Subject: Linear axis module for our rental stations

Hello,

We rent assembly stations to factories and need a belt-driven linear axis module for them, supplied without a motor. Our units get hard use: crews run them into their stops, drop screws on them and forget the grease, and then the next customer gets them. We would take 2,000 a year, at no more than €700 each.

We need 370 mm of travel between the end stops. The table carries 100 kg, level, with its centre of mass up to 150 mm above the table, and must make a 350 mm move from rest to rest in 0.45 s. At rest it also takes 11,300 N straight down from a press. Stops should repeat within 0.1 mm, and the bearings should last 5,000 km. If the drive fails, the loaded table must survive running into its stop at 0.5 m/s.

The module lies on a flat steel bed in dry halls at 10 to 40 °C. Our clamps are 25 mm high and hold a body 145 mm wide. Their claws are 4.5 mm thick, reach 4 mm into each long side, and can be pulled down to 5 mm above the bed. The table top must be 65 mm above the bed. Our fixtures use eight M6 screws, 20 and 80 mm either side of the table's middle, and four 6 mm dowels at 50 mm, all in two rows 49 mm apart.

Our gearbox gives 32.5 N m at up to 1,000 rpm. It mounts on one long side with a 49 mm spigot and four M6 screws on a 45 mm square, and needs a 19 mm h7 shaft with a 6 mm key, standing out 61 mm.

Please stay under 850 mm long and 14 kg, so that one person can fit it. A dropped M3 screw must not get inside. Greasing must not mean taking the module apart, and our workshop should be able to retension the belt with hex keys.

Regards,
Rental fleet purchasing

# The design

**What the move and the press ask for**

A 350 mm move in 0.45 s, half speeding up and half braking, needs 4 × 0.35 / 0.45² = 6.9 m/s². With 100 kg and a light carriage, that is about 700 N plus friction. The press adds no travel but sets the guides: 11,300 N straight down.

The height is the hard limit. Guides, two belt runs, the belt's anchorage and a table with 12 mm deep M6 threads must share 65 mm.

**Two rails between the belt runs**

One central size 20 rail with two runner blocks would put 5,650 N on each block. Two rails, 81 mm apart, with four blocks bring that down to 2,825 N, a fifth of the blocks' dynamic rating. The blocks stand 100 mm apart along the travel. At full thrust the payload's centre of mass is 156 mm above the belt's pull, so the pitching moment is 100 × 11.3 × 0.156 = 176 N m. That adds 880 N to each block of the loaded pair, and the weight adds 250 N.

The rails stand inside a low extruded frame, and the belt returns through a 74 × 7 mm chamber under them. The upper run closes the frame's top between two guide strips. A separate cover band would need its own guides and height.

**A pulley fixed from both sides**

The wheel has 33 teeth of AT5, so it feeds 165 mm a turn at a pitch radius of 26.3 mm. The gearbox then gives 32.5 / 0.0263 = 1,235 N. A 36-tooth wheel would lift the belt's back from 59.7 to 62.0 mm and leave 3 mm for the table above it. A 25-tooth wheel would lower the belt by 6.4 mm, but the belt clamps clear the rails by only 2.5 mm.

Taking friction as about 80 N, 1,155 N moves 102 kg at 11.3 m/s². The 350 mm move then takes 2 × √(0.35 / 11.3) = 0.35 s and peaks near 720 rpm.

**Pretension and the belt's ends**

Near the drive end, one run is short and takes almost all of a load change. Each run is therefore pretensioned to 1,237 N, so the short run does not go slack when the drive reverses. The worst pull on one clamp is 1,237 + 1,235 = 2,472 N.

At the end of the stroke a clamp has 43 mm between the inner end of its bay in the carriage and the end part, room for eight teeth if the belt is laid straight. They would carry 2,472 / (8 × 7 cm) = 44 N/cm, against 35 allowed. A straight clamp with fourteen teeth would make the carriage, frame and rails 54 mm longer and take two thirds of the length to spare. So each end is wrapped round a toothed nose: five teeth on top, six round the nose and three under a keeper plate. Fourteen teeth carry about 26 N/cm, allowing for the screw holes.

Two 7.95 mm sleeves pass through the belt into the carriage and take the pull in shear: 1,236 N / 28.4 mm² = 44 N/mm² each. The M5 screws only hold the clamp up. The price is two holes that cut 23% of the belt's width.

**The drive end**

The belt loads the pulley with up to 2,475 + 1,235 = 3,710 N, or 1,855 N on each 6204 bearing. At a rating of about 12.7 kN, that gives (12.7 / 1.855)³ = 320 million turns, over 50,000 km.

The pulley is 51.3 mm across and cannot pass the 47 mm bearing bore. It enters through the housing's open end, and the shaft is pushed through it. It is aluminium, to keep the turning mass low, and is shrunk onto the C45 shaft so that reversing finds no play. A key secures the torque.

The housing is milled from 6061 bar, with both bearing seats bored in one pass. A casting would still need the bores, recesses and threads machined.

**Tension that pushes on the frame**

The idler is smooth and flanged, so it needs no tooth cutting. Its two 6004 bearings, rated at about 9.4 kN, reach (9.4 / 1.855)³ = 130 million turns, about 21,000 km at constant peak load.

Its axle slides in two slotted mounts with 8 mm of take-up. An M8 set screw through each axle end bears on the mount's foot and pushes the axle outward. Belt tension thus presses both end parts against the frame, and their M6 screws do not carry it. The two tensioning screws must be turned alternately, by half turns, or the belt runs to one side.

**Where the price is won**

At 2,000 a year, extrusion dies pay for the frame, guide strips, carriage and belt clamps. Small moulds pay for the buffers, plugs and tensioning cover.

Screwing down the rails would add a row of holes and screws to each. Instead, their dovetail feet stand in milled seats, and the frame's inner lips are rolled over them. Both seats are milled in one set-up, so the rails lie parallel. The trade-off is that a worn rail means a new frame.

Rails, runner blocks, belt, bearings, pins and screws are bought. There are no cables or hoses; motor, brake and switches belong to the station. The belt can be driven backward, so upright use would need the motor's brake.

**Rough handling**

Four TPU buffers, 12.5 mm long, end the stroke. The carriage has a solid horn in front of each. At 0.5 m/s a pair must take ½ × 102 × 0.5² = 13 J. Faster runs must be braked by the drive.

The guide strips reach over the belt's edges with 1 mm of clearance. The widest gap from above is 2.05 mm, where the belt runs under the tensioning cover. This stops screws but not fine dust. The runner blocks' wiper lips run 0.2 mm clear of the rail and hold back only coarser dirt.

**Assembly and service**

1. The rails go into the frame and the lips are rolled.
2. The carriage slides on. The near blocks are tight against a rib; the far ones find their own rail and are then tightened through holes in the frame. The far guide strip covers these holes.
3. The drive end is built with its pulley and shaft, and the idler with its mounts.
4. The first belt clamp slides in along the rails, and the drive end is fitted. The belt is led round both wheels and takes its second clamp.
5. The idler end is fitted, the clamps are screwed up from above, and the belt is tensioned and locked.
6. The covers close both ends.

For grease, the table is set at mid-stroke and a side plug is prised out. Either side's nipple feeds all four blocks. For tension, two screws free the end cover, and hex keys do the rest. A new belt means removing the end parts.

**Check against the brief**

- Travel 370 mm: met, buffer to buffer. Programmed moves must stop short of both ends.
- 350 mm in 0.45 s with 100 kg: met by calculation, 0.35 s.
- 11,300 N down: met at the guides, 3,075 N a block with the payload against a dynamic rating of about 14.1 kN. The static rating, which governs at rest, is normally higher and must be confirmed. The carriage's bending is to be tested.
- Repeat within 0.1 mm: to be tested.
- Bearings 5,000 km: met by calculation if the runner blocks are greased, 21,000 km at the idler. Each block may bear 14.1 / ∛(5,000 / 100) = 3.8 kN, and bears 1.13 kN plus preload. Running on forgotten grease and the belt's life are to be tested.
- Stop at 0.5 m/s: to be tested, once the buffers' peak force and its tipping moment are worked out.
- Table height 65 mm and the fixture pattern: met, eight M6 at 20 and 80 mm and four 6 mm dowels at 50 mm, in rows 49 mm apart.
- Clamps: met. The body is 145 mm wide, with slots 5.2 mm high from 5.5 mm up and 4.8 mm deep. The side plugs stand 1 mm proud, above the clamps.
- 10 to 40 °C: not shown. Over that range the frame grows about 0.2 mm more than the belt's steel cords; the change in pretension must be worked out.
- Gearbox face and shaft: met, 49 mm recess, four M6 on a 45 mm square, 19 mm h7 shaft with a 6 mm key, 61 mm out.
- Length 850 mm: met, 770.5 mm.
- Mass 14 kg: met, about 12.1 kg by estimate.
- M3 screw kept out: met, 2.05 mm at the widest gap.
- Greasing and retensioning: met.
- €700: not costed; quotes for 2,000 a year are needed before release. The extrusions, rolled-in rails and smooth idler serve it.

The weak spots are the punched belt ends and the rolled grip on the rails. Both need a pull test before release.

design.py (build123d, millimetres) builds the pieces and their assembly, and ends with product, the parts list, where each made piece names the folder of its shop programs. Its other words: bodies: what moves as one, the first standing still; joins: how the copies of a body hold; joints: a tree, each at 0 in the pose drawn; flexible: thin and springy; stops: copies that meet at the end of a range; couples: gears, screws, belts and cables; order: each copy with the way it comes from, and how far; show: about six seconds of the product at work; set: formed after fitting; in_place: wound, tied or threaded where it sits; carries: the load of its use; yearly: how many are made in a year; spec: the ratings, loads, sizes and flows of such a product; tools: tool points with their payload; tolerances: datums, sizes and fits that matter, by piece. Part 1 of 2:

FILE: design.py
"""Toothed-belt linear module, size 145: long carriage, 370 stroke, one keyed shaft end, sold without a motor."""
import math

from build123d import *


SIDES = (-1, 1)
CORNERS = [(a, b) for a in SIDES for b in SIDES]

# ---- main sizes
WIDTH, HEIGHT, FRAME_H = 145, 65, 64
STROKE, CARRIAGE_L, BUFFER_L = 370, 240, 12.5
FRAME_L = STROKE + CARRIAGE_L + 2 * BUFFER_L
FLANK, END = WIDTH / 2, FRAME_L / 2
RAW_PLAY = 0.3  # room beside a sawn, extruded or moulded face
RAIL_L, STRIP_L = FRAME_L - 2, FRAME_L - 2 * RAW_PLAY  # both stop short of the end parts
AXIS_Z = 32.5
END_LIFT = 0.5  # both end parts stand clear of the base
LEAD, SMALL_LEAD = 0.5, 0.3  # lead-in chamfers
STOCK = 0.5  # on the extrusions' faces that are milled

# ---- metric screws
PITCH = {4: 0.7, 5: 0.8, 6: 1, 8: 1.25}
TAP_DRILL = {4: 3.3, 5: 4.2, 6: 5, 8: 6.8}
CLEAR = {4: 4.5, 5: 5.5, 6: 6.6}
CAP_HEAD = {4: (7, 3), 5: (8.5, 4), 6: (10, 5)}  # ISO 4762: head, key
SUNK_HEAD = {4: (8.96, 2.5), 5: (11.2, 3)}  # ISO 10642: head, key
RUN_OUT, REAM_ROOM, REAM_STOCK = 2.5, 0.5, 0.2  # drilled beyond a blind thread, and beyond and under a reamed hole
M4_DEPTH = 9.5

# ---- belt, profile AT5
BELT_W, BELT_PITCH, BELT_BACK, BELT_GRAMS = 70, 5, 1.5, 238  # grams a metre
TOOTH_H, TOOTH_TIP, TOOTH_FLANK = 1.2, 2.5, 25
PULLEY_TEETH, PULLEY_D, PULLEY_W = 33, 51.3, 72
GROOVE_W, GROOVE_H = 2.7, 1.25  # AT5 tooth gap at its floor
FEED = PULLEY_TEETH * BELT_PITCH
PITCH_R = FEED / math.tau
BACK_R, TIP_R = PULLEY_D / 2 + BELT_BACK, PULLEY_D / 2 - TOOTH_H
HOUSING_L = 61
IDLER_OUT = 34.5  # beyond the frame's end
DRIVE_X, IDLER_X = -END - HOUSING_L / 2, END + IDLER_OUT
CENTRES = IDLER_X - DRIVE_X
UNDER_CORDS = PITCH_R - PULLEY_D / 2
# Each end of the belt is wrapped round the toothed nose of its clamp. Fourteen teeth of 70 grip it, and take 2470 N at 26 N/cm of the 35 allowed
TOP_TEETH, NOSE_TEETH, TAIL_TEETH, CLAMP_X = 5, 6, 3, 100  # CLAMP_X: the nose's centre, from the carriage's middle
CLAMP_L, TAIL_L, WRAP_R = TOP_TEETH * BELT_PITCH, TAIL_TEETH * BELT_PITCH, NOSE_TEETH * BELT_PITCH / math.pi
CLAMP_R, CLAMP_Z = WRAP_R - UNDER_CORDS, AXIS_Z + PITCH_R - WRAP_R
FREE_TEETH = round((2 * (CENTRES - CLAMP_X - CLAMP_L) + FEED) / BELT_PITCH)
BELT_L = (FREE_TEETH + 2 * (TOP_TEETH + NOSE_TEETH + TAIL_TEETH)) * BELT_PITCH
WRAPPED_L = CARRIAGE_L / 2 - CLAMP_X + NOSE_TEETH * BELT_PITCH + TAIL_L  # of each end, under the carriage
MESH_ANGLE = 360 / FEED * ((-DRIVE_X - CLAMP_X - FEED / 4) % BELT_PITCH - BELT_PITCH / 2)  # turns the pulley's gaps onto the belt's teeth
THRUST, PRETENSION, TORQUE = 1235, 2475, 32.5  # N, N, N m

# ---- ball rail guide, size 20
RAIL_Y, RAIL_Z, RAIL_W, RAIL_H, GUIDE_H = 40.5, 14.5, 20, 20, 30
FOOT_ANGLE, WAIST_W, WAIST_TOP = 60, 16, 7  # dovetail foot
FOOT_H = (RAIL_W - WAIST_W) / 2 * math.tan(math.radians(FOOT_ANGLE))
FLUTE_Z, FLUTE_H, FLUTE_DEPTH = 14, 8, 3  # side groove with two raceways
BALL_D, BALL_Y, BALL_ROWS, BALLS, TURN_R = 3, 9.1, 3.8, 40, 4
BALL_WAY, RACE_D, CHAIN_D = 3.3, 3.06, 1
BALL_Z = [FLUTE_Z + s * BALL_ROWS / 2 for s in SIDES]
BLOCK_X, BLOCK_L, BLOCK_W, BLOCK_H = 50, 50, 44, 25.4
BLOCK_HOLES, BLOCK_THREAD = (36, 32), 8  # four M5 of a slim size 20 block
BLOCK_GAP, WIPER_GAP, WIPER_T = 0.5, 0.2, 1.5  # the return caps' stiff lips run clear of the rail, so that only the balls guide
INSERT_Y, INSERT_H = (9.6, 14), 8
RETURN_L, RETURN_INSET = 12.5, 0.4
SEAT_Z = RAIL_Z + GUIDE_H

# ---- frame and guide strips
WALL, WEB, FLOOR_Z, DIE_R = 3.5, 2.5, 15.5, 0.5
CHAMBER_W, CHAMBER_H = 74, 7  # the belt's return run
LIP_W, ROLLED_LIP_W, LIP_SLOPE, SEAT_PLAY = 5, 9, 3, 0.2  # a rail seat's outer lip is its datum; the inner one is rolled shut over the play
FURROW_Y, FURROW_DEPTH, FURROW_ANGLE = 28, 2, 60  # the upright roller's V, clear of the rail's head, displaces three times the play
PORT_Y, PORT_RISE = 44, 23  # screw ports above and below the pulley axis
PORT_THREAD = 18
BOSS_Y, BOSS_Z, SHELF_Z = (38.5, 51), 51, 56.5  # upper port's boss, and the underside of the shelf beside it
BOSS_L, OPENING, OPENING_R = 20, 96, 10.5  # between their tapped ends the bosses are milled back, so that a cutter reaches the rail seats
CLEARING_L, CLEARING_W, CLEARING_R, CLEARING_Z, CLEARING_H = 43, 106, 25.5, 14.2, 5  # where that cutter enters and leaves, beyond the runner blocks' reach
ACCESS_D = 10  # holes under the far strip for the floating runner blocks' outer screws
PIN_Y, PIN_Z, PIN_D, PIN_L, PIN_DEPTH = 53.5, 9, 3, 12, 6.5  # locating pins, 1.5 d or more from every edge
PIN_SLOT_L = 5  # the drive housing takes its far pin in a hole and its near pin in a slot, so that their distance may stray
SLOT_DEPTH, SLOT_LIP, SLOT_UNDERCUT = 4.8, 1.8, 1.6
CLAMP_SLOT, SENSOR_SLOT = (5.5, 5.2), (59, 3.2)  # lower edge, opening
STRIP_Y, STRIP_T, STRIP_PLAY = (32, 63), 2, 0.25
STRIP_LEG, BELT_GAP = 9.5, 1  # a lip over the belt's edge and a leg beside it make the gap seal
KEY_Y, KEY_W, KEY_H, KEY_ANGLE = 55, 5, 1.5, 60  # dovetail key

# ---- carriage
TABLE_W, FIELD_W, FIELD_DEPTH, PLATE_T = 62, 34, 1.5, 1
TABLE_H = HEIGHT - SEAT_Z
WING_W, WING_T, GUSSET = 125, 5.5, (6, 3.5)
RIB_W, RIB_H = 3, 2.5  # datum rib of the near runner blocks; the far ones float until they stand on their rail
RIB_Y = RAIL_Y - BLOCK_W / 2
ROW_Y, WING_ROW_Y = RAIL_Y - BLOCK_HOLES[1] / 2, RAIL_Y + BLOCK_HOLES[1] / 2
THREAD_X, THREAD_DEPTH, DOWEL_D, DOWEL_DEPTH, COUNTERBORE_D = (20, 80), 12, 6, 7.5, 10
RELIEF_X, RELIEF_L, RELIEF_W, RELIEF_FLOOR, POCKET_R = 49, 66, 28, 4, 6.5
SQUEEZE, CLAMP_GAP_H = 0.2, 1.5  # the belt's back is pressed thinner by that much, and the clamp's gaps have room for it
GRIP_H = BELT_BACK - SQUEEZE
BAY_X, BAY_W, BAY_H, BAY_LEAD = CLAMP_X - CLAMP_R - BELT_BACK - RAW_PLAY, BELT_W + 1, CLAMP_Z + CLAMP_R + GRIP_H - SEAT_Z, 1  # bays for the belt clamps
HORN_H = 8  # under the wings' ends: they flank the clamps, and strike the buffers
CLAMP_SCREW_X = 103
SLEEVE_SEAT, SLEEVE_SINK, SLEEVE_SPIGOT, SLEEVE_D, SLEEVE_BORE, SLEEVE_EDGE = 8, 5, 2, 7.95, 5.2, 0.2  # dowel sleeves round the clamp screws
SLEEVE_L = SLEEVE_SINK + GRIP_H + SLEEVE_SPIGOT
KEEPER_T, KEEPER_SCREW_X, KEEPER_SCREW_Y = 2, 20, 20  # plate that presses the belt's tail into the clamp
KEEPER_Z = CLAMP_Z - CLAMP_R - GRIP_H - KEEPER_T
CLAMP_DROP = KEEPER_Z - RAIL_Z - RAIL_H  # a loose clamp lies that much lower, on the rails, and its sleeves then clear the bay's roof
MAGNET_AT, MAGNET_D, MAGNET_L, MAGNET_SEAT, MAGNET_DEPTH = (100, -WING_ROW_Y), 8, 8, 8.2, 3
GREASE_Z = 41.5
PORT_SCREW_DEPTH = 7
MANIFOLD_H, DUCT_D, OUTLET_D, OUTLET_Z, MANIFOLD_SCREW_X = 12, 7, 2.5, 40.5, 7
MANIFOLD_L = 2 * (BLOCK_X - RETURN_L) - BLOCK_L  # the runner blocks are pushed against it before they are screwed tight
MANIFOLD_SEAT, MANIFOLD_SINK = MANIFOLD_L + 2 * RAW_PLAY, GREASE_Z + MANIFOLD_H / 2 - SEAT_Z
NIPPLE_M, NIPPLE_PITCH, NIPPLE_SHANK, NIPPLE_HEAD, NIPPLE_AF, NIPPLE_DEPTH = 8, 1, 6.5, 3, 9, 9  # DIN 3405 A
ORING_BORE, ORING_CORD, ORING_SET, ORING_SEAT = 3, 1.5, 1.2, 6.3
SLIP = 0.1  # play of pieces that are laid in

# ---- drive end
HOUSING_H, END_PLATE_T, END_PLATE_R = FRAME_H - END_LIFT, 3, 1
HOUSING_MID = END_LIFT + HOUSING_H / 2 - AXIS_Z
RECESS_D, RECESS_DEPTH, FLANGE_SQUARE = 49, 2.5, 45  # motor mount's face: 49 H7, four M6
POCKET_W, POCKET_H, WINDOW_W, LEDGE_T = 100, 57, 76, 14
WINDOW_R = 3.5  # the window's corners stand clear of the belt's edges wherever it tracks
PLATE_SCREWS = (120, 32)
PLATE_THREAD = 6.5
DRIVE_BEARING = (20, 47, 14, 28.6)  # 6204: bore, outside, width, inner ring
BEARING_Y = POCKET_W / 2
CLIP_Y = BEARING_Y + DRIVE_BEARING[2]
HOUSING_CLIP = (49.5, 41, 1.75)  # DIN 472 47: groove, free edge, thickness; its edge margin of 3.8 lies under the recess
SHAFT_CLIP = (19, 24, 1.2)  # DIN 471 20
STUB_D, STUB_L = 19, 61  # shaft end 19 h7
SHAFT_TAIL, CENTRE_DEPTH = 69, 3.5  # centre holes of 60 degrees
JOURNAL_D, HUB_D, COLLAR_D = 20.01, 22, 26  # journals k5
HUB_SEAT_D, HUB_SEAT_BAND = 22.04, [-0.005, 0.008]  # 22 s6: the pulley is shrunk on, and has no play when the drive reverses
HUB_START, JOURNAL_END, SHAFT_TIP = LEAD - PULLEY_W / 2, FLANK - RECESS_DEPTH, FLANK + STUB_L
KEY_B, KEYSEAT_B, KEYSEAT_DEPTH, KEYWAY_DEPTH = 6, 5.98, 3.5, 2.8  # DIN 6885 A 6 x 6 in P9 seats
HUB_KEY_L, STUB_KEY_L, STUB_KEY_Y = 56, 32, 114.5
KEYSEATS = [(HUB_D, 0, HUB_KEY_L + 2 * SLIP), (STUB_D, STUB_KEY_Y, STUB_KEY_L + 2 * SLIP)]
SPACER_L = BEARING_Y - PULLEY_W / 2
CAP_L, CAP_WALL, CAP_SKIRT, CAP_GRIP, CAP_RIB = 6, 2.2, 2.5, 0.08, 0.7  # skirt and rib are that much larger than the bore
LABEL, LABEL_T = (18, 48), 0.3

# ---- tensioning end
IDLER_BEARING = (20, 42, 12, 27)  # 6004
IDLER_CLIP = (44.5, 36.5, 1.75)  # DIN 472 42
IDLER_W, IDLER_TRACK, IDLER_FLANGE_D = 75, 71, 56
IDLER_BORE, IDLER_BORE_BAND = 41.95, [-0.004, 0.012]  # 42 S6: the thin aluminium shell gives, and still grips the turning outer rings when it is warm
IDLER_SHOULDER_D, IDLER_SHOULDER_Y = 38, 19.5
AXLE_BODY_D, AXLE_SEAT_D, AXLE_END_D = 25, 19.99, 15.9  # seats h6
AXLE_BODY_L = 2 * (IDLER_SHOULDER_Y - SLIP)  # the inner rings float, so that nothing preloads the balls
IDLER_CLIP_Y = IDLER_SHOULDER_Y + IDLER_BEARING[2]
MOUNT_Y, MOUNT_T, MOUNT_L, FOOT_L, NOSE_H, NOSE_R = 48.5, 20, 67.5, 22, 26, 5.5
AXLE_SLOT, TAKE_UP, AXLE_PLAY = 16, 8, 0.25
AXLE_SHOULDER, AXLE_TIP = MOUNT_Y - MOUNT_T / 2 - AXLE_PLAY, MOUNT_Y + MOUNT_T / 2
TENSION_Y, TENSION_M, TENSION_HOLE, TENSION_L, LOCK_X, LOCK_L = 48, 8, 8.5, 40, 55, 6  # each locking screw clamps its tensioning screw against the hole's wall
COVER_L, COVER_CHAMFER, COVER_CORNER, COVER_SCREW_Y, COVER_SCREW_Z, DIMPLE_D, DIMPLE_DEPTH = 71.5, 2.5, 1.5, 45.5, 41.5, 5, 0.6
COVER_WALL, PAD_D, SPRUE_D, DRAFT, CORE_DRAFT = 2.3, 12, 2.5, 0.5, 1
COVER_RIB = (1, 4, 2)  # thickness at its tip, height, set back from the mouth
BUFFER_Y, BUFFER_Z, BUFFER_W, BUFFER_H, BUFFER_R = 49, 43, 18, 12, 3  # a pair stops the payload from 0.5 m/s; faster runs are the drive's to brake
STEM_D, STEM_L, STEM_ROOT, STEM_PITCH, BARB_D, BARBS, BUFFER_CORE = 5, 5, 4.8, 9, 5.35, 2, (3, 9)
PLUG_D, PLUG_HEAD, PLUG_HOLE = 13.5, 1, 12
PLUG_WALL, PLUG_BEAD, PLUG_NOSE, PLUG_LEGS, PLUG_SLIT = 0.8, 0.4, 2.5, 6, 2.5

# ---- hole patterns
PORTS = [(b * PORT_Y, a * PORT_RISE) for a, b in CORNERS]
BLOCKS = [(a * BLOCK_X, b * RAIL_Y) for a, b in CORNERS]
BLOCK_SCREW_X = [a * BLOCK_X + b * BLOCK_HOLES[0] / 2 for a, b in CORNERS]
RIDGE_SCREWS = [(x, s * ROW_Y) for s in SIDES for x in BLOCK_SCREW_X]
WING_SCREWS = [(x, s * WING_ROW_Y) for s in SIDES for x in BLOCK_SCREW_X]
TABLE_THREADS = [(a * x, b * ROW_Y) for a, b in CORNERS for x in THREAD_X]
TABLE_DOWELS = [(a * BLOCK_X, b * ROW_Y) for a, b in CORNERS]
CLAMP_SCREWS = [(a * CLAMP_SCREW_X, b * ROW_Y) for a, b in CORNERS]
CLAMP_HOLES = [(CLAMP_SCREW_X - CLAMP_X, s * ROW_Y) for s in SIDES]
KEEPER_SCREWS = [(KEEPER_SCREW_X, s * KEEPER_SCREW_Y) for s in SIDES]
ACCESS_HOLES = [(x, y) for x, y in WING_SCREWS if y > 0]
STEM_Y = [BUFFER_Y + s * STEM_PITCH / 2 for s in SIDES]
MANIFOLD_SCREWS = [(s * MANIFOLD_SCREW_X, s * ROW_Y) for s in SIDES]
COVER_SCREWS = [(s * COVER_SCREW_Y, COVER_SCREW_Z - AXIS_Z - HOUSING_MID) for s in SIDES]


def face_at(point, outward):
    """A place on a face, for a hole or a screw: z points out of the metal."""
    return Plane(origin=point, z_dir=outward).location


def both_sides(half):
    """A closed outline from its right half."""
    return [*half, *[(-u, v) for u, v in reversed(half)]]


def outline(points, mode=Mode.ADD):
    """A polygon in the open sketch, whichever way round its corners run."""
    turn = sum(a[0] * b[1] - b[0] * a[1] for a, b in zip(points, [*points[1:], points[0]]))
    return Polygon(*(points if turn > 0 else points[::-1]), align=None, mode=mode)


def tapped(size, depth):
    """Blind metric threads at the open locations."""
    Hole(size / 2, depth)
    Hole(TAP_DRILL[size] / 2, depth + RUN_OUT)


def seat(d, depth):
    """Blind holes with a lead-in at the open locations."""
    Hole(d / 2, depth)
    Cone(d / 2 - SMALL_LEAD, d / 2 + SMALL_LEAD, 2 * SMALL_LEAD, align=(Align.CENTER, Align.CENTER, Align.MAX), mode=Mode.SUBTRACT)


def reamed(d, depth):
    """Blind H7 holes with a lead-in at the open locations."""
    seat(d, depth)
    Hole((d - REAM_STOCK) / 2, depth + REAM_ROOM)


def ring_section(bore, outside, start, stop, edge):
    """Half the section of a ring with four chamfers: radius, place along the axis."""
    r, R = bore / 2, outside / 2
    return [(r, start + edge), (r + edge, start), (R - edge, start), (R, start + edge), (R, stop - edge), (R - edge, stop), (r + edge, stop), (r, stop - edge)]


def turned(section):
    """A solid of revolution about z."""
    with BuildPart() as part:
        with BuildSketch(Plane.XZ):
            outline(section)
        revolve(axis=Axis.Z)
    return part.part


# ---------------------------------------------------------------- frame
def frame_section(closed=True, stock=0):
    """The rail seats stand open until their inner lips are rolled shut; stock is what the extrusion has on the base and in the seats."""
    inner, shelf, deck = FLANK - WALL, FRAME_H - STRIP_T, 2 * WEB + CHAMBER_H
    play, furrow = (0, FURROW_DEPTH * math.tan(math.radians(FURROW_ANGLE / 2))) if closed else (SEAT_PLAY, 0)
    lip_z, lip_out = RAIL_Z + FOOT_H, RAIL_Y + WAIST_W / 2 + LIP_W
    lip_in = RAIL_Y - WAIST_W / 2 - ROLLED_LIP_W - closed * (furrow * FURROW_DEPTH - SEAT_PLAY * FOOT_H) / (lip_z - deck)  # spread by what the play doesn't take
    slot_back, slot_lip = FLANK - SLOT_DEPTH, FLANK - SLOT_LIP
    slots = [p for z, opening in (CLAMP_SLOT, SENSOR_SLOT) for p in
             [(FLANK, z), (slot_lip, z), (slot_lip, z - SLOT_UNDERCUT), (slot_back, z - SLOT_UNDERCUT), (slot_back, z + opening), (FLANK, z + opening)]]
    with BuildSketch() as section:
        outline(both_sides([
            (FLANK, -stock), *slots, (FLANK, FRAME_H), (STRIP_Y[1], FRAME_H), (STRIP_Y[1], shelf),
            (BOSS_Y[0], shelf), (BOSS_Y[0], BOSS_Z + LIP_SLOPE), (BOSS_Y[0] + LIP_SLOPE, BOSS_Z), (BOSS_Y[1], BOSS_Z), (BOSS_Y[1], SHELF_Z),
            (inner - 2 * WEB, SHELF_Z), (inner, SHELF_Z - 2 * WEB),
            (inner, FLOOR_Z), (lip_out + LIP_SLOPE, FLOOR_Z), (lip_out, lip_z), (lip_in, lip_z), (lip_in - LIP_SLOPE, deck)]))
        fillet(section.vertices().filter_by(lambda corner: corner.Y > 0), DIE_R)
        with Locations((0, WEB + CHAMBER_H / 2)):
            RectangleRounded(CHAMBER_W, CHAMBER_H, 3 * DIE_R, mode=Mode.SUBTRACT)
        with Locations(*[(s * (RAIL_Y - play / 2), RAIL_Z + stock) for s in SIDES]):
            Trapezoid(RAIL_W + play - 3 * stock, 2 * FOOT_H, FOOT_ANGLE, align=(Align.CENTER, Align.MIN), mode=Mode.SUBTRACT)
        if closed:
            with Locations(*[(s * FURROW_Y, lip_z) for s in SIDES]):
                outline([(0, -FURROW_DEPTH), (furrow, 0), (-furrow, 0)], Mode.SUBTRACT)
        with Locations(*[(s * KEY_Y, shelf) for s in SIDES]):
            Trapezoid(KEY_W + 3 * STRIP_PLAY, KEY_H + STRIP_PLAY, KEY_ANGLE, align=(Align.CENTER, Align.MAX), mode=Mode.SUBTRACT)
        with Locations(*[(y, AXIS_Z + z) for y, z in PORTS]):
            Circle(TAP_DRILL[6] / 2, mode=Mode.SUBTRACT)
    return section.sketch


def make_frame(closed=True):
    with BuildPart() as frame:
        with BuildSketch(Plane.YZ):
            add(frame_section(closed))
        extrude(amount=END, both=True)
        with BuildSketch(Plane.XY.offset(BOSS_Z)):  # the opening between the bosses, and the driver's holes
            RectangleRounded(FRAME_L - 2 * BOSS_L, OPENING, OPENING_R)
            with Locations(*ACCESS_HOLES):
                Circle(ACCESS_D / 2)
        extrude(amount=FRAME_H - BOSS_Z, mode=Mode.SUBTRACT)
        with BuildSketch(Plane.XY.offset(CLEARING_Z)), Locations(*[(e * END, 0) for e in SIDES]):  # run-outs of the rail seats
            RectangleRounded(2 * CLEARING_L, CLEARING_W, CLEARING_R)
        extrude(amount=CLEARING_H, mode=Mode.SUBTRACT)
        with Locations(*[face_at((e * END, y, AXIS_Z + z), (e, 0, 0)) for e in SIDES for y, z in PORTS]):
            Hole(6 / 2, PORT_THREAD)
        with Locations(*[face_at((e * END, s * PIN_Y, PIN_Z), (e, 0, 0)) for e, s in CORNERS]):
            reamed(PIN_D, PIN_DEPTH)
        with Locations(*[face_at((0, s * FLANK, GREASE_Z), (0, s, 0)) for s in SIDES]):
            Hole(PLUG_HOLE / 2, 2 * WALL)
    return frame.part


def strip_section():
    """From the strip's inner top edge outward and down. It is open under the belt, where the clamps pass."""
    width, leg = STRIP_Y[1] - STRIP_Y[0] - STRIP_PLAY, BOSS_Y[0] - STRIP_Y[0] - STRIP_PLAY
    beside, over = BELT_W / 2 + BELT_GAP - STRIP_Y[0], AXIS_Z + BACK_R + BELT_GAP - FRAME_H
    with BuildSketch() as section:
        outline([(0, 0), (width, 0), (width, -STRIP_T), (leg, -STRIP_T), (leg, -STRIP_LEG), (beside, -STRIP_LEG), (beside, over), (0, over)])
        fillet(section.vertices(), DIE_R)
        with Locations((KEY_Y - STRIP_Y[0], -STRIP_T)):
            Trapezoid(KEY_W, KEY_H, KEY_ANGLE, align=(Align.CENTER, Align.MAX))
    return section.sketch


def make_guide_strip():
    with BuildPart() as strip:
        with BuildSketch(Plane.YZ):
            add(strip_section())
        extrude(amount=STRIP_L / 2, both=True)
    return strip.part


def make_side_plug():
    """Shuts the grease hole; the ramps behind its beads draw it against the frame's wall, and let go when it is prised out."""
    r, bore, tip = PLUG_HOLE / 2, PLUG_HOLE / 2 - PLUG_WALL, -WALL - PLUG_NOSE
    with BuildPart() as plug:
        with BuildSketch(Plane.XZ):
            outline([(0, PLUG_HEAD), (PLUG_D / 2 - LEAD, PLUG_HEAD), (PLUG_D / 2, PLUG_HEAD - SMALL_LEAD), (PLUG_D / 2, 0), (r, 0), (r, -WALL),
                     (r + PLUG_BEAD, -WALL - PLUG_BEAD), (r + PLUG_BEAD, -WALL - PLUG_BEAD - SMALL_LEAD), (r - 2 * SLIP, tip), (bore, tip), (bore - SLIP, 0), (0, 0)])
        revolve(axis=Axis.Z)
        with BuildSketch(), PolarLocations(r, PLUG_LEGS):
            Rectangle(r, PLUG_SLIT)
        extrude(amount=tip, taper=-CORE_DRAFT, mode=Mode.SUBTRACT)
    return plug.part


def make_buffer():
    """The ring barbs of its two stems are squeezed in drilled holes."""
    root, crest, step, (core_d, core_l) = STEM_ROOT / 2, BARB_D / 2, STEM_L / BARBS, BUFFER_CORE
    barb = [(crest, 3 * LEAD), (crest, 2 * SMALL_LEAD), (root, SMALL_LEAD), (root, 0)]
    stem = turned([(0, -STEM_L), (root - SMALL_LEAD, -STEM_L), *[(r, -k * step - down) for k in reversed(range(BARBS)) for r, down in barb], (0, 0)])
    with BuildPart() as buffer:
        with BuildSketch():
            RectangleRounded(BUFFER_H, BUFFER_W, BUFFER_R)
        extrude(amount=BUFFER_L, taper=CORE_DRAFT)
        with GridLocations(0, STEM_PITCH, 1, 2):
            add(stem)
        with BuildSketch(Plane.XY.offset(BUFFER_L)), GridLocations(0, STEM_PITCH - core_d / 3, 1, 2):
            Circle(core_d / 2)
        extrude(amount=-core_l, taper=CORE_DRAFT, mode=Mode.SUBTRACT)
    return buffer.part


# ---------------------------------------------------------------- ball rail guide, bought
def rail_section(gap=0):
    half, waist, slope = RAIL_W / 2, WAIST_W / 2, (RAIL_W - WAIST_W) / 2
    low, high = FLUTE_Z - FLUTE_H / 2, FLUTE_Z + FLUTE_H / 2
    with BuildSketch() as section:
        outline(both_sides([(half, 0), (waist, FOOT_H), (waist, WAIST_TOP), (half, WAIST_TOP + slope), (half, low), (half - FLUTE_DEPTH, low + FLUTE_DEPTH),
                            (half - FLUTE_DEPTH, high - FLUTE_DEPTH), (half, high), (half, RAIL_H - LEAD), (half - LEAD, RAIL_H)]))
        if gap:
            offset(amount=gap, kind=Kind.INTERSECTION)
    return section.sketch


def make_rail():
    with BuildPart() as rail:
        with BuildSketch(Plane.YZ):
            add(rail_section())
            with Locations(*[(s * BALL_Y, z) for s in SIDES for z in BALL_Z]):
                Circle(RACE_D / 2, mode=Mode.SUBTRACT)
        extrude(amount=RAIL_L / 2, both=True)
        for plane, edges in ((Plane.XY, (-RAIL_W / 2, RAIL_W / 2)), (Plane.XZ, (0, RAIL_H))):  # lead-ins for the seat and the wipers
            with BuildSketch(plane), Locations(*[(e * RAIL_L / 2, v) for e in SIDES for v in edges]):
                RegularPolygon(2 * LEAD, 4)
            extrude(amount=2 * RAIL_H, both=True, mode=Mode.SUBTRACT)
    return rail.part


def make_runner_block():
    """The parts of a runner block share the rail's origin."""
    with BuildPart() as block:
        with BuildSketch(Plane.YZ) as section:
            with Locations((0, GUIDE_H - BLOCK_H / 2)):
                Rectangle(BLOCK_W, BLOCK_H)
            chamfer(section.vertices(), LEAD)
            add(rail_section(BLOCK_GAP), mode=Mode.SUBTRACT)
            with Locations((0, FLUTE_Z)):
                Rectangle(2 * INSERT_Y[1], INSERT_H, mode=Mode.SUBTRACT)
            with Locations(*[(s * (BALL_Y + 2 * TURN_R), z) for s in SIDES for z in BALL_Z]):
                Circle(BALL_WAY / 2, mode=Mode.SUBTRACT)
        extrude(amount=BLOCK_L / 2, both=True)
        with Locations((0, 0, GUIDE_H)), GridLocations(*BLOCK_HOLES, 2, 2):
            Hole(5 / 2, BLOCK_THREAD)
    return block.part


def make_raceway_insert():
    with BuildPart() as insert:
        with BuildSketch(Plane.YZ):
            with Locations((INSERT_Y[0], FLUTE_Z)):
                Rectangle(INSERT_Y[1] - INSERT_Y[0], INSERT_H, align=(Align.MIN, Align.CENTER))
            add(rail_section(BLOCK_GAP / 2), mode=Mode.SUBTRACT)
            with Locations(*[(BALL_Y, z) for z in BALL_Z]):
                Circle(RACE_D / 2, mode=Mode.SUBTRACT)
        extrude(amount=BLOCK_L / 2, both=True)
    return insert.part


def make_return_cap():
    """Turns the balls round, wipes the rail, and leads the grease from its port to the four circuits."""
    port_z, turn_y = OUTLET_Z - RAIL_Z, BALL_Y + TURN_R
    with BuildPart() as cap:
        for start, length, gap in ((0, RETURN_L - WIPER_T, BLOCK_GAP), (RETURN_L - WIPER_T, WIPER_T, WIPER_GAP)):
            with BuildSketch(Plane.YZ.offset(start)):
                with Locations((0, GUIDE_H - BLOCK_H / 2)):
                    RectangleRounded(BLOCK_W - 2 * RETURN_INSET, BLOCK_H - 2 * RETURN_INSET, WIPER_T)
                add(rail_section(gap), mode=Mode.SUBTRACT)
            extrude(amount=length)
        with Locations(*[(0, s * turn_y, z) for s in SIDES for z in BALL_Z]):
            Torus(TURN_R, BALL_WAY / 2, rotation=(0, 0, 180), mode=Mode.SUBTRACT)
        with BuildSketch(Plane.YZ):
            with Locations((0, port_z)):
                Rectangle(2 * turn_y + WIPER_T, WIPER_T)
            with Locations(*[(s * turn_y, port_z) for s in SIDES]):
                Rectangle(WIPER_T, port_z - BALL_Z[0], align=(Align.CENTER, Align.MAX))
        extrude(amount=TURN_R - LEAD, mode=Mode.SUBTRACT)
        with Locations(face_at((RETURN_L, 0, port_z), (1, 0, 0))):
            Hole(OUTLET_D / 2)
    return cap.part


def on_loop(run, straight, radius):
    """The place on a two-wheel loop, counter-clockwise from the middle of its upper side: x, y, and the angle it has turned."""
    half, run = divmod(run + straight / 2, straight + math.pi * radius)
    angle, way = max(run - straight, 0) / radius, (-1) ** int(half)
    return way * (straight / 2 - min(run, straight) - radius * math.sin(angle)), way * radius * math.cos(angle), math.degrees(angle) + 180 * half


def make_ball_chain():
    step = (2 * BLOCK_L + math.tau * TURN_R) / BALLS
    with BuildPart() as chain:
        with BuildSketch():
            SlotCenterToCenter(BLOCK_L, 2 * TURN_R + CHAIN_D)
            SlotCenterToCenter(BLOCK_L, 2 * TURN_R - CHAIN_D, mode=Mode.SUBTRACT)
        extrude(amount=CHAIN_D / 2, both=True)
        with Locations(*[Location((x, y, 0), angle + 90) for x, y, angle in (on_loop(k * step, BLOCK_L, TURN_R) for k in range(BALLS))]):
            Sphere(BALL_D / 2)
    return chain.part


# ---------------------------------------------------------------- carriage
def carriage_section(stock=0):
    """From the runner blocks' seat upward; stock is what the extrusion has on the ridges, the seats, the datum rib and the horns' inner faces."""
    neck, field, horn = TABLE_W / 2, FIELD_W / 2, BAY_W / 2 - stock
    with BuildSketch() as section:
        outline(both_sides([(RIB_Y - RIB_W, 0), (RIB_Y, -stock), (horn, -stock), (horn, -HORN_H), (WING_W / 2, -HORN_H), (WING_W / 2, WING_T), (neck + GUSSET[0], WING_T),
                            (neck, WING_T + GUSSET[1]), (neck, TABLE_H + stock), (field, TABLE_H + stock), (field, TABLE_H - FIELD_DEPTH)]))
        with Locations((-RIB_Y - stock, 0)):
            Rectangle(RIB_W + stock, RIB_H, align=(Align.MIN, Align.MAX))
    return section.sketch


def make_carriage():
    with BuildPart() as carriage:
        with BuildSketch(Plane.YZ):
            add(carriage_section())
        extrude(amount=CARRIAGE_L / 2, both=True)
        with BuildSketch(), Locations(*[(0, s * RAIL_Y) for s in SIDES]):  # seats of the runner blocks, between the horns
            Rectangle(2 * BAY_X, BLOCK_W)
        extrude(amount=-HORN_H, mode=Mode.SUBTRACT)
        with BuildSketch(Plane.XY.offset(BAY_H)):  # bays for the belt clamps, with relieved corners and a lead-in
            with Locations(*[(e * CARRIAGE_L / 2, 0) for e in SIDES]):
                Rectangle(CARRIAGE_L - 2 * BAY_X, BAY_W)
            with Locations(*[(e * (BAY_X + POCKET_R), 0) for e in SIDES]):
                SlotCenterToCenter(BAY_W, 2 * POCKET_R, rotation=90)
            with GridLocations(CARRIAGE_L, BAY_W, 2, 2):
                RegularPolygon(BAY_LEAD, 4)
        extrude(amount=-BAY_H - HORN_H, mode=Mode.SUBTRACT)
        with Locations(*[face_at((x, y, BAY_H), (0, 0, -1)) for x, y in CLAMP_SCREWS]):  # the sleeves' seats take the belt's pull
            seat(SLEEVE_SEAT, SLEEVE_SPIGOT)
        with BuildSketch(Plane.XY.offset(MANIFOLD_SINK)):  # seat of the grease manifold
            Rectangle(MANIFOLD_SEAT, WIDTH)
        extrude(amount=-TABLE_H, mode=Mode.SUBTRACT)
        with BuildSketch(Plane.XY.offset(RELIEF_FLOOR)):  # pockets under the centre plate
            with Locations(*[(e * RELIEF_X, 0) for e in SIDES]):
                RectangleRounded(RELIEF_L, RELIEF_W, POCKET_R)
        extrude(amount=TABLE_H, mode=Mode.SUBTRACT)
        with Locations((0, 0, TABLE_H)):
            with Locations(*TABLE_THREADS):
                tapped(6, THREAD_DEPTH)
            with Locations(*TABLE_DOWELS):
                reamed(DOWEL_D, DOWEL_DEPTH)
            with Locations(*RIDGE_SCREWS):
                CounterBoreHole(CLEAR[5] / 2, COUNTERBORE_D / 2, TABLE_H - WING_T)
            with Locations(*WING_SCREWS):
                Hole(CLEAR[5] / 2)
            with Locations(*CLAMP_SCREWS):
                CounterSinkHole(CLEAR[5] / 2, SUNK_HEAD[5][0] / 2, counter_sink_angle=90)
        with Locations((0, 0, TABLE_H - FIELD_DEPTH)):  # top grease port
            tapped(5, PORT_SCREW_DEPTH)
            Hole(OUTLET_D / 2)
        with Locations((*MAGNET_AT, WING_T)):
            seat(MAGNET_SEAT, MAGNET_DEPTH)
        with Locations(*[face_at((x, y, MANIFOLD_SINK), (0, 0, -1)) for x, y in MANIFOLD_SCREWS]):
            tapped(4, M4_DEPTH)
    return carriage.part


def make_centre_plate():
    with BuildPart() as plate:
        with BuildSketch():
            Rectangle(CARRIAGE_L, FIELD_W - 4 * SLIP)
            Circle(CLEAR[5] / 2, mode=Mode.SUBTRACT)
        extrude(amount=PLATE_T)
    return plate.part


def tooth(width, height, flank):
    """A belt tooth or its gap: narrow at y = 0, widening upward."""
    return both_sides([(width / 2, 0), (width / 2 + height * math.tan(math.radians(flank)), height)])


def clamp_stations():
    """The belt's teeth on a clamp, about the nose's centre: along the top, round the nose, and out along the underside."""
    places = [on_loop((k + 0.5) * BELT_PITCH, 2 * CLAMP_L, WRAP_R) for k in range(TOP_TEETH + NOSE_TEETH + TAIL_TEETH)]
    return [(x + CLAMP_L, y, angle) for x, y, angle in places]


def clamp_section():
    """Gaps with the belt's own AT5 flanks; the heel behind the belt's tail carries the keeper."""
    floor = GROOVE_W - 2 * (CLAMP_GAP_H - GROOVE_H) * math.tan(math.radians(TOOTH_FLANK))
    with BuildSketch() as section:
        Circle(CLAMP_R)
        Rectangle(CLAMP_L, 2 * CLAMP_R, align=(Align.MIN, Align.CENTER))
        with Locations((CLAMP_L, -CLAMP_R)):
            Rectangle(CLAMP_L - TAIL_L - RAW_PLAY, GRIP_H, align=(Align.MAX, Align.MAX))
        with Locations(*[Location((x, y, 0), angle) for x, y, angle in clamp_stations()]), Locations((0, -UNDER_CORDS - CLAMP_GAP_H)):
            outline(tooth(floor, CLAMP_GAP_H, TOOTH_FLANK), Mode.SUBTRACT)
        fillet(section.vertices(), SMALL_LEAD)
    return section.sketch


def make_belt_clamp():
    """The origin lies on the nose's axis; the belt pulls toward +x."""
    with BuildPart() as clamp:
        with BuildSketch(Plane.XZ):
            add(clamp_section())
        extrude(amount=BELT_W / 2, both=True)
        with Locations(*[(x, y, CLAMP_R) for x, y in CLAMP_HOLES]):
            CounterBoreHole(5 / 2, SLEEVE_SEAT / 2, SLEEVE_SINK)
        with Locations(*[face_at((x, y, -CLAMP_R - GRIP_H), (0, 0, -1)) for x, y in KEEPER_SCREWS]):
            tapped(4, M4_DEPTH)
    return clamp.part


def make_belt_keeper():
    """It also serves as the sledge on which the loose clamp slides along both rails."""
    with BuildPart() as keeper:
        with BuildSketch():
            RectangleRounded(CLAMP_L, BELT_W, KEEPER_T, align=(Align.MIN, Align.CENTER))
            with Locations(*KEEPER_SCREWS):
                Circle(CLEAR[4] / 2, mode=Mode.SUBTRACT)
        extrude(amount=KEEPER_T)
    return keeper.part


def make_clamp_sleeve():
    """Stands through the belt and into the carriage: it carries the belt's pull in shear, and sets the squeeze when the clamp screw draws it home."""
    return turned(ring_section(SLEEVE_BORE, SLEEVE_D, 0, SLEEVE_L, SLEEVE_EDGE))


def make_grease_manifold():
    with BuildPart() as manifold:
        Box(MANIFOLD_L, WING_W, MANIFOLD_H)
        with Locations(*[face_at((0, s * WING_W / 2, 0), (0, s, 0)) for s in SIDES]):
            CounterBoreHole(DUCT_D / 2, NIPPLE_M / 2, NIPPLE_DEPTH, WING_W / 2)
        with Locations(*[face_at((e * MANIFOLD_L / 2, s * RAIL_Y, OUTLET_Z - GREASE_Z), (e, 0, 0)) for e, s in CORNERS]):
            CounterBoreHole(OUTLET_D / 2, ORING_SEAT / 2, ORING_SET, MANIFOLD_L / 2)
        with Locations((0, 0, MANIFOLD_H / 2)):
            CounterBoreHole(OUTLET_D / 2, ORING_SEAT / 2, ORING_SET, MANIFOLD_H / 2)
        with Locations(*MANIFOLD_SCREWS):
            Hole(CLEAR[4] / 2)
    return manifold.part


def belt_course(out):
    """A line from one end of the belt to the other, that far outside its cords."""
    wheel, nose, centre = PITCH_R + out, WRAP_R + out, CLAMP_Z - AXIS_Z
    with BuildLine() as course:
        for x, e in ((DRIVE_X, -1), (IDLER_X, 1)):
            Line((e * (CLAMP_X + TAIL_L), centre - nose), (e * CLAMP_X, centre - nose))
            ThreePointArc((e * CLAMP_X, centre - nose), (e * (CLAMP_X - nose), centre), (e * CLAMP_X, wheel))
            Line((e * CLAMP_X, wheel), (x, wheel))
            ThreePointArc((x, wheel), (x + e * wheel, 0), (x, -wheel))
        Line((DRIVE_X, -wheel), (IDLER_X, -wheel))
    return course.line


def make_belt():
    """An open length: both ends lie round the clamps, punched for their sleeves. The origin is under the carriage's middle, level with the pulley axes."""
    middle, cords, centre = (DRIVE_X + IDLER_X) / 2, PITCH_R - TIP_R, CLAMP_Z - AXIS_Z
    tip, root, *trailing = tooth(TOOTH_TIP, cords, TOOTH_FLANK)
    free = [on_loop(middle + CLAMP_X + CLAMP_L + (k + 0.5) * BELT_PITCH, CENTRES, PITCH_R) for k in range(FREE_TEETH)]
    gripped = [(CLAMP_X + x, centre + y, angle) for x, y, angle in clamp_stations()]
    stations = [*[(-x, y, -angle) for x, y, angle in reversed(gripped)], *[(middle + x, y, angle) for x, y, angle in free], *gripped]
    comb = [Vector(x, y) + Vector(u, v - cords).rotate(Axis.Z, angle) for x, y, angle in stations for u, v in (root, tip, *trailing[::-1])]
    back, lands = belt_course(BELT_BACK - UNDER_CORDS), belt_course(-UNDER_CORDS)
    ends = [Vector(e * (CLAMP_X + TAIL_L), centre - CLAMP_R - BELT_BACK) for e in SIDES]
    with BuildPart() as belt:
        with BuildSketch(Plane.XZ.offset(-BELT_W / 2)):
            with BuildLine():  # the teeth, rooted at the cords
                add(back)
                Polyline(ends[0], *comb, ends[1])
            make_face()
            with BuildLine():  # the band
                add([back, lands])
                for end in ends:
                    Line(end, end + (0, BELT_BACK))
            make_face()
        extrude(amount=BELT_W)
        with Locations(*[(x, y, BACK_R) for x, y in CLAMP_SCREWS]):
            Hole(SLEEVE_D / 2, BELT_PITCH)
    return belt.part


def belt_parts(belt):
    """The belt is one uncut length. Its run and its two wrapped ends are drawn as parts of it, because the ends travel with the carriage"""
    with BuildPart() as run:
        add(belt)
        Box(CARRIAGE_L, WIDTH, HEIGHT, align=(Align.CENTER, Align.CENTER, Align.MIN), mode=Mode.SUBTRACT)
    with BuildPart() as end:
        add(belt)
        Box(CARRIAGE_L / 2, WIDTH, HEIGHT, align=(Align.MIN, Align.CENTER, Align.MIN), mode=Mode.INTERSECT)
    return run.part, end.part


# ---------------------------------------------------------------- drive end
def make_drive_housing():
    """The origin lies on the shaft's axis."""
    face = HOUSING_L / 2
    with BuildPart() as housing:
        with Locations((0, 0, HOUSING_MID)):
            Box(HOUSING_L, WIDTH, HOUSING_H)
        with BuildSketch(Plane.YZ.offset(-face)):  # the pulley goes in from the open end
            RectangleRounded(POCKET_W, POCKET_H, POCKET_R)
        extrude(amount=HOUSING_L - LEDGE_T, mode=Mode.SUBTRACT)
        chamfer(housing.faces().sort_by(Axis.X)[0].inner_wires()[0].edges(), LEAD)
        with BuildSketch(Plane.YZ.offset(face)):  # both belt runs leave toward the frame
            RectangleRounded(WINDOW_W, POCKET_H, WINDOW_R)
        extrude(amount=-LEDGE_T, mode=Mode.SUBTRACT)
        with BuildSketch(Plane.YZ.offset(face)), Locations((-PIN_Y, PIN_Z - AXIS_Z)):  # the near pin's slot points at the far pin
            SlotOverall(PIN_SLOT_L, PIN_D)
        extrude(amount=-PIN_L / 2, mode=Mode.SUBTRACT)
        chamfer(housing.faces().sort_by(Axis.X)[-1].inner_wires().sort_by(Axis.Y)[0].edges(), SMALL_LEAD)
        with Locations(Plane.XZ):
            Hole(DRIVE_BEARING[1] / 2)
            with Locations(*[(0, 0, s * (CLIP_Y + (HOUSING_CLIP[2] + SLIP) / 2)) for s in SIDES]):
                Cylinder(HOUSING_CLIP[0] / 2, HOUSING_CLIP[2] + SLIP, mode=Mode.SUBTRACT)
        with Locations(*[face_at((0, s * FLANK, 0), (0, s, 0)) for s in SIDES]):
            seat(RECESS_D, RECESS_DEPTH)
            with Locations((0, 0, -RECESS_DEPTH)):
                seat(DRIVE_BEARING[1], 2 * LEAD)
            with GridLocations(FLANGE_SQUARE, FLANGE_SQUARE, 2, 2):
                tapped(6, THREAD_DEPTH)
        with Locations(Plane.YZ.offset(face)):
            with Locations(*PORTS):
                Hole(CLEAR[6] / 2, LEDGE_T)
            with Locations((PIN_Y, PIN_Z - AXIS_Z)):
                reamed(PIN_D, PIN_L / 2)
            with Locations(*[(s * y, BUFFER_Z - AXIS_Z) for s in SIDES for y in STEM_Y]):
                seat(STEM_D, STEM_L + LEAD)
        with Locations(Plane.YZ.offset(-face)), GridLocations(*PLATE_SCREWS, 2, 2):
            tapped(4, PLATE_THREAD)
    return housing.part


def make_end_plate():
    with BuildPart() as plate:
        with BuildSketch():
            with Locations((0, HOUSING_MID)):
                RectangleRounded(WIDTH, HOUSING_H, END_PLATE_R)
        extrude(amount=END_PLATE_T)
        with Locations((0, 0, END_PLATE_T)), GridLocations(*PLATE_SCREWS, 2, 2):
            CounterSinkHole(CLEAR[4] / 2, SUNK_HEAD[4][0] / 2, counter_sink_angle=90)
    return plate.part


def shaft_section(stock=0):
    """Radius and place along the axis, from the capped end; stock is what is left for grinding."""
    journal, hub, stub, collar = JOURNAL_D / 2 + stock, HUB_SEAT_D / 2 + stock, STUB_D / 2 + stock, COLLAR_D / 2
    return [(journal - LEAD - stock, -SHAFT_TAIL), (journal, LEAD + stock - SHAFT_TAIL), (journal, HUB_START), (hub - LEAD - stock, HUB_START), (hub, HUB_START + LEAD + stock),
            (hub, PULLEY_W / 2), (collar, PULLEY_W / 2), (collar, BEARING_Y), (journal, BEARING_Y),
            (journal, JOURNAL_END - LEAD - stock), (stub, JOURNAL_END - stock), (stub, SHAFT_TIP - 2 * LEAD - stock), (stub - 2 * LEAD - stock, SHAFT_TIP)]


def make_drive_shaft():
    groove_w, centre = SHAFT_CLIP[2] + SLIP, CENTRE_DEPTH * math.tan(math.radians(30))
    with BuildPart() as shaft:
        with BuildSketch(Plane.XZ):
            outline([(0, CENTRE_DEPTH - SHAFT_TAIL), (centre, -SHAFT_TAIL), *shaft_section(), (centre, SHAFT_TIP), (0, SHAFT_TIP - CENTRE_DEPTH)])
            with Locations(*[(SHAFT_CLIP[0] / 2, s * (CLIP_Y + groove_w / 2)) for s in SIDES]):
                Rectangle(KEY_B, groove_w, align=(Align.MIN, Align.CENTER), mode=Mode.SUBTRACT)
        revolve(axis=Axis.Z)
        for d, at, length in KEYSEATS:
            with BuildSketch(Plane.YZ.offset(d / 2 - KEYSEAT_DEPTH)):
                with Locations((0, at)):
                    SlotOverall(length, KEYSEAT_B, rotation=90)
            extrude(amount=KEY_B, mode=Mode.SUBTRACT)
    return shaft.part


def pulley_section(bore):
    with BuildSketch() as section:
        Circle(PULLEY_D / 2)
        Circle(bore / 2, mode=Mode.SUBTRACT)
        with PolarLocations(PULLEY_D / 2 - GROOVE_H, PULLEY_TEETH), Locations(Rot(0, 0, -90)):
            outline(tooth(GROOVE_W, GROOVE_H, TOOTH_FLANK), Mode.SUBTRACT)
    return section.sketch


def make_drive_pulley():
    with BuildPart() as pulley:
        with BuildSketch(Plane.XY.offset(-PULLEY_W / 2)):
            add(pulley_section(HUB_D))
            Rectangle(HUB_D / 2 + KEYWAY_DEPTH, KEY_B, align=(Align.MIN, Align.CENTER), mode=Mode.SUBTRACT)
        extrude(amount=PULLEY_W)
        with BuildSketch(Plane.XZ):  # chamfers of the bore and the teeth
            with Locations(*[(d / 2, s * PULLEY_W / 2) for d in (HUB_D, PULLEY_D) for s in SIDES]):
                RegularPolygon(LEAD, 4)
        revolve(axis=Axis.Z, mode=Mode.SUBTRACT)
    return pulley.part


def make_spacer():
    return turned(ring_section(DRIVE_BEARING[0] + SLIP, COLLAR_D, 0, SPACER_L, SMALL_LEAD))


def make_bore_cap():
    """A rubber end cap: its face lies flush with the housing, and the ring rib of its skirt is squeezed in the plain mouth of the bearing bore."""
    rim, skirt, crest = RECESS_D / 2 - SLIP, (DRIVE_BEARING[1] + CAP_GRIP) / 2, (DRIVE_BEARING[1] + CAP_RIB) / 2
    return turned([(0, 0), (rim, 0), (rim, -RECESS_DEPTH), (skirt, -RECESS_DEPTH), (skirt, 4 * LEAD - CAP_L), (crest, 3 * LEAD - CAP_L), (crest, 2 * LEAD - CAP_L), (skirt - SMALL_LEAD, -CAP_L),
                   (skirt - CAP_SKIRT + SLIP, -CAP_L), (skirt - CAP_SKIRT, -CAP_WALL - LEAD), (skirt - CAP_SKIRT - LEAD, -CAP_WALL), (0, -CAP_WALL)])


def make_rating_plate():
    with BuildPart() as plate:
        with BuildSketch():
            RectangleRounded(*LABEL, END_PLATE_R)
        extrude(amount=LABEL_T)
    return plate.part


# ---------------------------------------------------------------- tensioning end
def make_idler():
    bore, flange, side, track, groove_w = IDLER_BORE / 2, IDLER_FLANGE_D / 2, IDLER_W / 2, IDLER_TRACK / 2, IDLER_CLIP[2] + SLIP
    half = [(TIP_R, track), (flange, track), (flange, side), (bore + LEAD, side), (bore, side - LEAD), (bore, IDLER_SHOULDER_Y), (IDLER_SHOULDER_D / 2, IDLER_SHOULDER_Y)]
    with BuildPart() as idler:
        with BuildSketch(Plane.XZ):
            outline([*half, *[(r, -z) for r, z in reversed(half)]])
            with Locations(*[(0, s * (IDLER_CLIP_Y + groove_w / 2)) for s in SIDES]):
                Rectangle(IDLER_CLIP[0], groove_w, mode=Mode.SUBTRACT)
        revolve(axis=Axis.Z)
    return idler.part


def axle_section(stock=0):
    """One half, from the body outward; stock is what is left for grinding."""
    bearing, stub = AXLE_SEAT_D / 2 + stock, AXLE_END_D / 2
    return [(AXLE_BODY_D / 2, AXLE_BODY_L / 2), (bearing, AXLE_BODY_L / 2), (bearing, AXLE_SHOULDER - LEAD - stock), (bearing - LEAD - stock, AXLE_SHOULDER),
            (stub, AXLE_SHOULDER), (stub, AXLE_TIP - LEAD), (stub - LEAD, AXLE_TIP)]


def make_idler_axle():
    half = [*axle_section(), (0, AXLE_TIP)]
    with BuildPart() as axle:
        with BuildSketch(Plane.XZ):
            outline([*half, *[(r, -z) for r, z in reversed(half)]])
        revolve(axis=Axis.Z)
        with Locations(*[face_at((0, 0, s * TENSION_Y), (1, 0, 0)) for s in SIDES]):
            Hole(TENSION_M / 2)
    return axle.part

def make_far_mount():
    """The origin lies on the face toward the frame, level with the axle; the locking thread faces +y."""
    with BuildPart() as mount:
        with BuildSketch(Plane.XZ) as side:
            Rectangle(FOOT_L, POCKET_H, align=(Align.MIN, Align.CENTER))
            Rectangle(MOUNT_L, NOSE_H, align=(Align.MIN, Align.CENTER))
            fillet(side.vertices().group_by(Axis.X)[1].sort_by(Axis.Y)[1:3], NOSE_R)
            with Locations((IDLER_OUT, 0)):
                SlotCenterToCenter(TAKE_UP, AXLE_SLOT, mode=Mode.SUBTRACT)
        extrude(amount=MOUNT_T / 2, both=True)
        chamfer(mount.faces().sort_by(Axis.Y)[0].inner_wires()[0].edges(), SMALL_LEAD)
        with Locations((0, -MOUNT_Y, 0)):
            with Locations(*[face_at((0, PORT_Y, s * PORT_RISE), (-1, 0, 0)) for s in SIDES]):
                Hole(CLEAR[6] / 2)
            with Locations(face_at((0, PIN_Y, PIN_Z - AXIS_Z), (-1, 0, 0))):
                reamed(PIN_D, PIN_L / 2)
            with Locations(*[face_at((0, y, BUFFER_Z - AXIS_Z), (-1, 0, 0)) for y in STEM_Y]):
                seat(STEM_D, STEM_L + LEAD)
            with Locations(face_at((MOUNT_L, TENSION_Y, 0), (1, 0, 0))):  # its floor takes the tensioning screw's tip
                Hole(TENSION_HOLE / 2, MOUNT_L - FOOT_L)
            with Locations(face_at((MOUNT_L, COVER_SCREW_Y, COVER_SCREW_Z - AXIS_Z), (1, 0, 0))):
                tapped(4, M4_DEPTH)
            with Locations(face_at((LOCK_X, AXLE_TIP, 0), (0, 1, 0))):
                Hole(5 / 2, AXLE_TIP - TENSION_Y)
    return mount.part


def make_near_mount():
    with BuildPart() as mount:
        mirror(make_far_mount(), Plane.XZ)
    return mount.part


def bevelled(width, height, corner):
    """A rectangle with its corners cut off."""
    a, b = width / 2, height / 2
    return both_sides([(a - corner, -b), (a, corner - b), (a, b - corner), (a - corner, b)])


def cover_body(wall=0):
    """The cover's outside, or with a wall the room in it, along x from the frame's end. The mouth stands clear, so that the pads always bear."""
    length, edge = COVER_L - wall, COVER_CHAMFER - wall / 2
    lean = (length - edge) * math.tan(math.radians(CORE_DRAFT if wall else DRAFT))
    with BuildPart() as body:
        for x, inset in ((RAW_PLAY, wall), (length - edge, wall + lean), (length, wall + lean + edge)):
            with BuildSketch(Plane.YZ.offset(x)):
                outline(bevelled(WIDTH - 2 * inset, HOUSING_H - 2 * inset, LEAD if wall else COVER_CORNER))
        loft(ruled=True)
    return body.part


def make_tensioning_cover():
    rib_t, rib_h, rib_start = COVER_RIB
    with BuildPart() as cover:
        add(cover_body())
        add(cover_body(COVER_WALL), mode=Mode.SUBTRACT)
        with BuildSketch(Plane.YZ.offset(rib_start)):  # ribs lead it over the mounts
            with GridLocations(2 * (AXLE_TIP + rib_t), HOUSING_H - COVER_WALL - rib_h - 2 * LEAD, 2, 2):
                Rectangle(rib_t, rib_h)
        extrude(amount=COVER_L - COVER_WALL - rib_start, taper=-DRAFT)
        with BuildSketch(Plane.YZ.offset(MOUNT_L)):  # pads bear on the mounts' noses
            with Locations(*COVER_SCREWS):
                Circle(PAD_D / 2)
        extrude(amount=COVER_WALL, taper=-10 * DRAFT)
        with Locations(Plane.YZ.offset(COVER_L)):
            Cone(DIMPLE_D / 2 - DIMPLE_DEPTH, DIMPLE_D / 2, DIMPLE_DEPTH, align=(Align.CENTER, Align.CENTER, Align.MAX), mode=Mode.SUBTRACT)
            Cylinder(SPRUE_D / 2, DIMPLE_DEPTH, align=(Align.CENTER, Align.CENTER, Align.MAX))
            with Locations(*COVER_SCREWS):
                CounterSinkHole(CLEAR[4] / 2, SUNK_HEAD[4][0] / 2, counter_sink_angle=90)
    return cover.part


# ---------------------------------------------------------------- standard parts
def socket_screw(section, key, top, depth):
    with BuildPart() as screw:
        add(turned(section))
        with BuildSketch(Plane.XY.offset(top)):
            RegularPolygon(key / 2, 6, major_radius=False)
        extrude(amount=-depth, mode=Mode.SUBTRACT)
    return screw.part


def shank(d, length):
    return [(0, -length), (d / 2 - LEAD, -length), (d / 2, LEAD - length)]


def make_cap_screw(d, length):
    head, key = CAP_HEAD[d]
    return socket_screw([*shank(d, length), (d / 2, 0), (head / 2, 0), (head / 2, d - LEAD), (head / 2 - LEAD, d), (0, d)], key, d, 0.55 * d)


def make_sunk_screw(d, length):
    head, key = SUNK_HEAD[d]
    return socket_screw([*shank(d, length), (d / 2, (d - head) / 2), (head / 2, 0), (0, 0)], key, 0, 0.44 * d)


def make_set_screw(d, length):
    return socket_screw([*shank(d, length), (d / 2, 0), (0, 0)], d / 2, 0, d / 2)


def make_pin():
    with BuildPart() as pin:
        Cylinder(PIN_D / 2, PIN_L, align=(Align.CENTER, Align.CENTER, Align.MIN))
        chamfer(pin.edges().filter_by(GeomType.CIRCLE), SMALL_LEAD)
    return pin.part


def make_inner_ring(bearing):
    bore, _, width, shoulder = bearing
    return turned(ring_section(bore, shoulder, 0, width, LEAD))


def make_outer_ring(bearing):
    _, outside, width, shoulder = bearing
    return turned(ring_section(shoulder + SLIP, outside, 0, width, SMALL_LEAD))


def make_circlip(clip):
    groove, free, thickness = clip
    eye = free / 2 + math.copysign(LEAD, free - groove)
    with BuildPart() as circlip:
        with BuildSketch():
            Circle(max(groove, free) / 2)
            Circle(min(groove, free) / 2, mode=Mode.SUBTRACT)
            with PolarLocations(eye, 2, -16, 64):  # eyes for the pliers
                Circle(2.2)
                Circle(1, mode=Mode.SUBTRACT)
            Rectangle(groove, 2 * eye * math.sin(math.radians(16)) - 4, align=(Align.MIN, Align.CENTER), mode=Mode.SUBTRACT)
        extrude(amount=thickness)
    return circlip.part


def make_key(length):
    with BuildPart() as key:
        with BuildSketch():
            SlotOverall(length, KEY_B)
        extrude(amount=KEY_B)
    return key.part


def make_nipple():
    with BuildPart() as nipple:
        with BuildSketch():
            RegularPolygon(NIPPLE_AF / 2, 6, major_radius=False)
        extrude(amount=NIPPLE_HEAD)
        add(turned([*shank(NIPPLE_M, NIPPLE_SHANK), (NIPPLE_M / 2, 0), (0, 0)]))
        with Locations((0, 0, NIPPLE_HEAD)):
            CounterSinkHole(OUTLET_D / 2, DUCT_D / 2, counter_sink_angle=120)
    return nipple.part


def make_o_ring():
    with BuildPart() as ring:
        Torus((ORING_BORE + ORING_CORD) / 2, ORING_CORD / 2)
    return ring.part


def make_magnet():
    with BuildPart() as magnet:
        Cylinder(MAGNET_D / 2, MAGNET_L, align=(Align.CENTER, Align.CENTER, Align.MIN))
    return magnet.part


def on_axis(x, y=0, side=1, turn=0):
    """A place on a pulley axis, y from the middle toward that side; z points outward."""
    return Pos(x, side * y, AXIS_Z) * Rot(0, turn, 0) * Rot(-90 * side, 0, 0)


if __name__ == "__main__":
    strip, rail, plug, buffer, pin = make_guide_strip(), make_rail(), make_side_plug(), make_buffer(), make_pin()
    block, insert, return_cap, chain = make_runner_block(), make_raceway_insert(), make_return_cap(), make_ball_chain()
    clamp, keeper, sleeve, nipple, o_ring = make_belt_clamp(), make_belt_keeper(), make_clamp_sleeve(), make_nipple(), make_o_ring()
    belt_run, belt_end = belt_parts(make_belt())
    block_screw, manifold_screw, housing_screw, mount_screw = make_cap_screw(5, 12), make_cap_screw(4, 20), make_cap_screw(6, 30), make_cap_screw(6, 35)
    clamp_screw, keeper_screw, plate_screw, cover_screw = make_sunk_screw(5, 20), make_cap_screw(4, 10), make_sunk_screw(4, 8), make_sunk_screw(4, 12)
    tension_screw, set_screw = make_set_screw(TENSION_M, TENSION_L), make_set_screw(5, LOCK_L)
    drive_inner, drive_outer = make_inner_ring(DRIVE_BEARING), make_outer_ring(DRIVE_BEARING)
    idler_inner, idler_outer = make_inner_ring(IDLER_BEARING), make_outer_ring(IDLER_BEARING)
    housing_clip, shaft_clip, idler_clip = make_circlip(HOUSING_CLIP), make_circlip(SHAFT_CLIP), make_circlip(IDLER_CLIP)
    block_sides = [Location((x, y, RAIL_Z), turn) for x, y in BLOCKS for turn in (180, 0)]
    clamp_places = [Location((e * CLAMP_X, 0, 0), 90 - 90 * e) for e in SIDES]
    keyed = Pos(DRIVE_X, 0, AXIS_Z) * Rot(0, MESH_ANGLE, 0) * Plane.YZ.location
    plate_x = -END - HOUSING_L
    assembly = Compound(children=[
        Location((0, 0, 0)) * make_frame(),  # Frame-1
        *[Location((0, s * STRIP_Y[0], FRAME_H), 90 - 90 * s) * strip for s in SIDES],  # Guide strip
        *[Location((0, s * RAIL_Y, RAIL_Z)) * rail for s in SIDES],  # Rail
        *[face_at((0, s * FLANK, GREASE_Z), (0, s, 0)) * plug for s in SIDES],  # Side plug
        *[Pos(e * END, s * BUFFER_Y, BUFFER_Z) * Rot(0, -90 * e, 0) * buffer for e, s in CORNERS],  # Buffer
        *[face_at((e * (END - depth), s * PIN_Y, PIN_Z), (e, 0, 0)) * pin for e, depth in zip(SIDES, (PIN_DEPTH, PIN_L / 2)) for s in SIDES],  # Locating pin
        Location((0, 0, SEAT_Z)) * make_carriage(),  # Carriage-1
        Location((0, 0, HEIGHT - FIELD_DEPTH)) * make_centre_plate(),  # Centre plate-1
        *[Location((x, y, RAIL_Z)) * block for x, y in BLOCKS],  # Runner block
        *[place * insert for place in block_sides],  # Raceway insert
        *[place * Pos(BLOCK_L / 2, 0, 0) * return_cap for place in block_sides],  # Return cap
        *[place * Pos(0, BALL_Y + TURN_R, z) * chain for place in block_sides for z in BALL_Z],  # Ball circuit
        *[Location((x, y, SEAT_Z + WING_T)) * block_screw for x, y in RIDGE_SCREWS + WING_SCREWS],  # Block screw
        Location((0, 0, GREASE_Z)) * make_grease_manifold(),  # Grease manifold-1
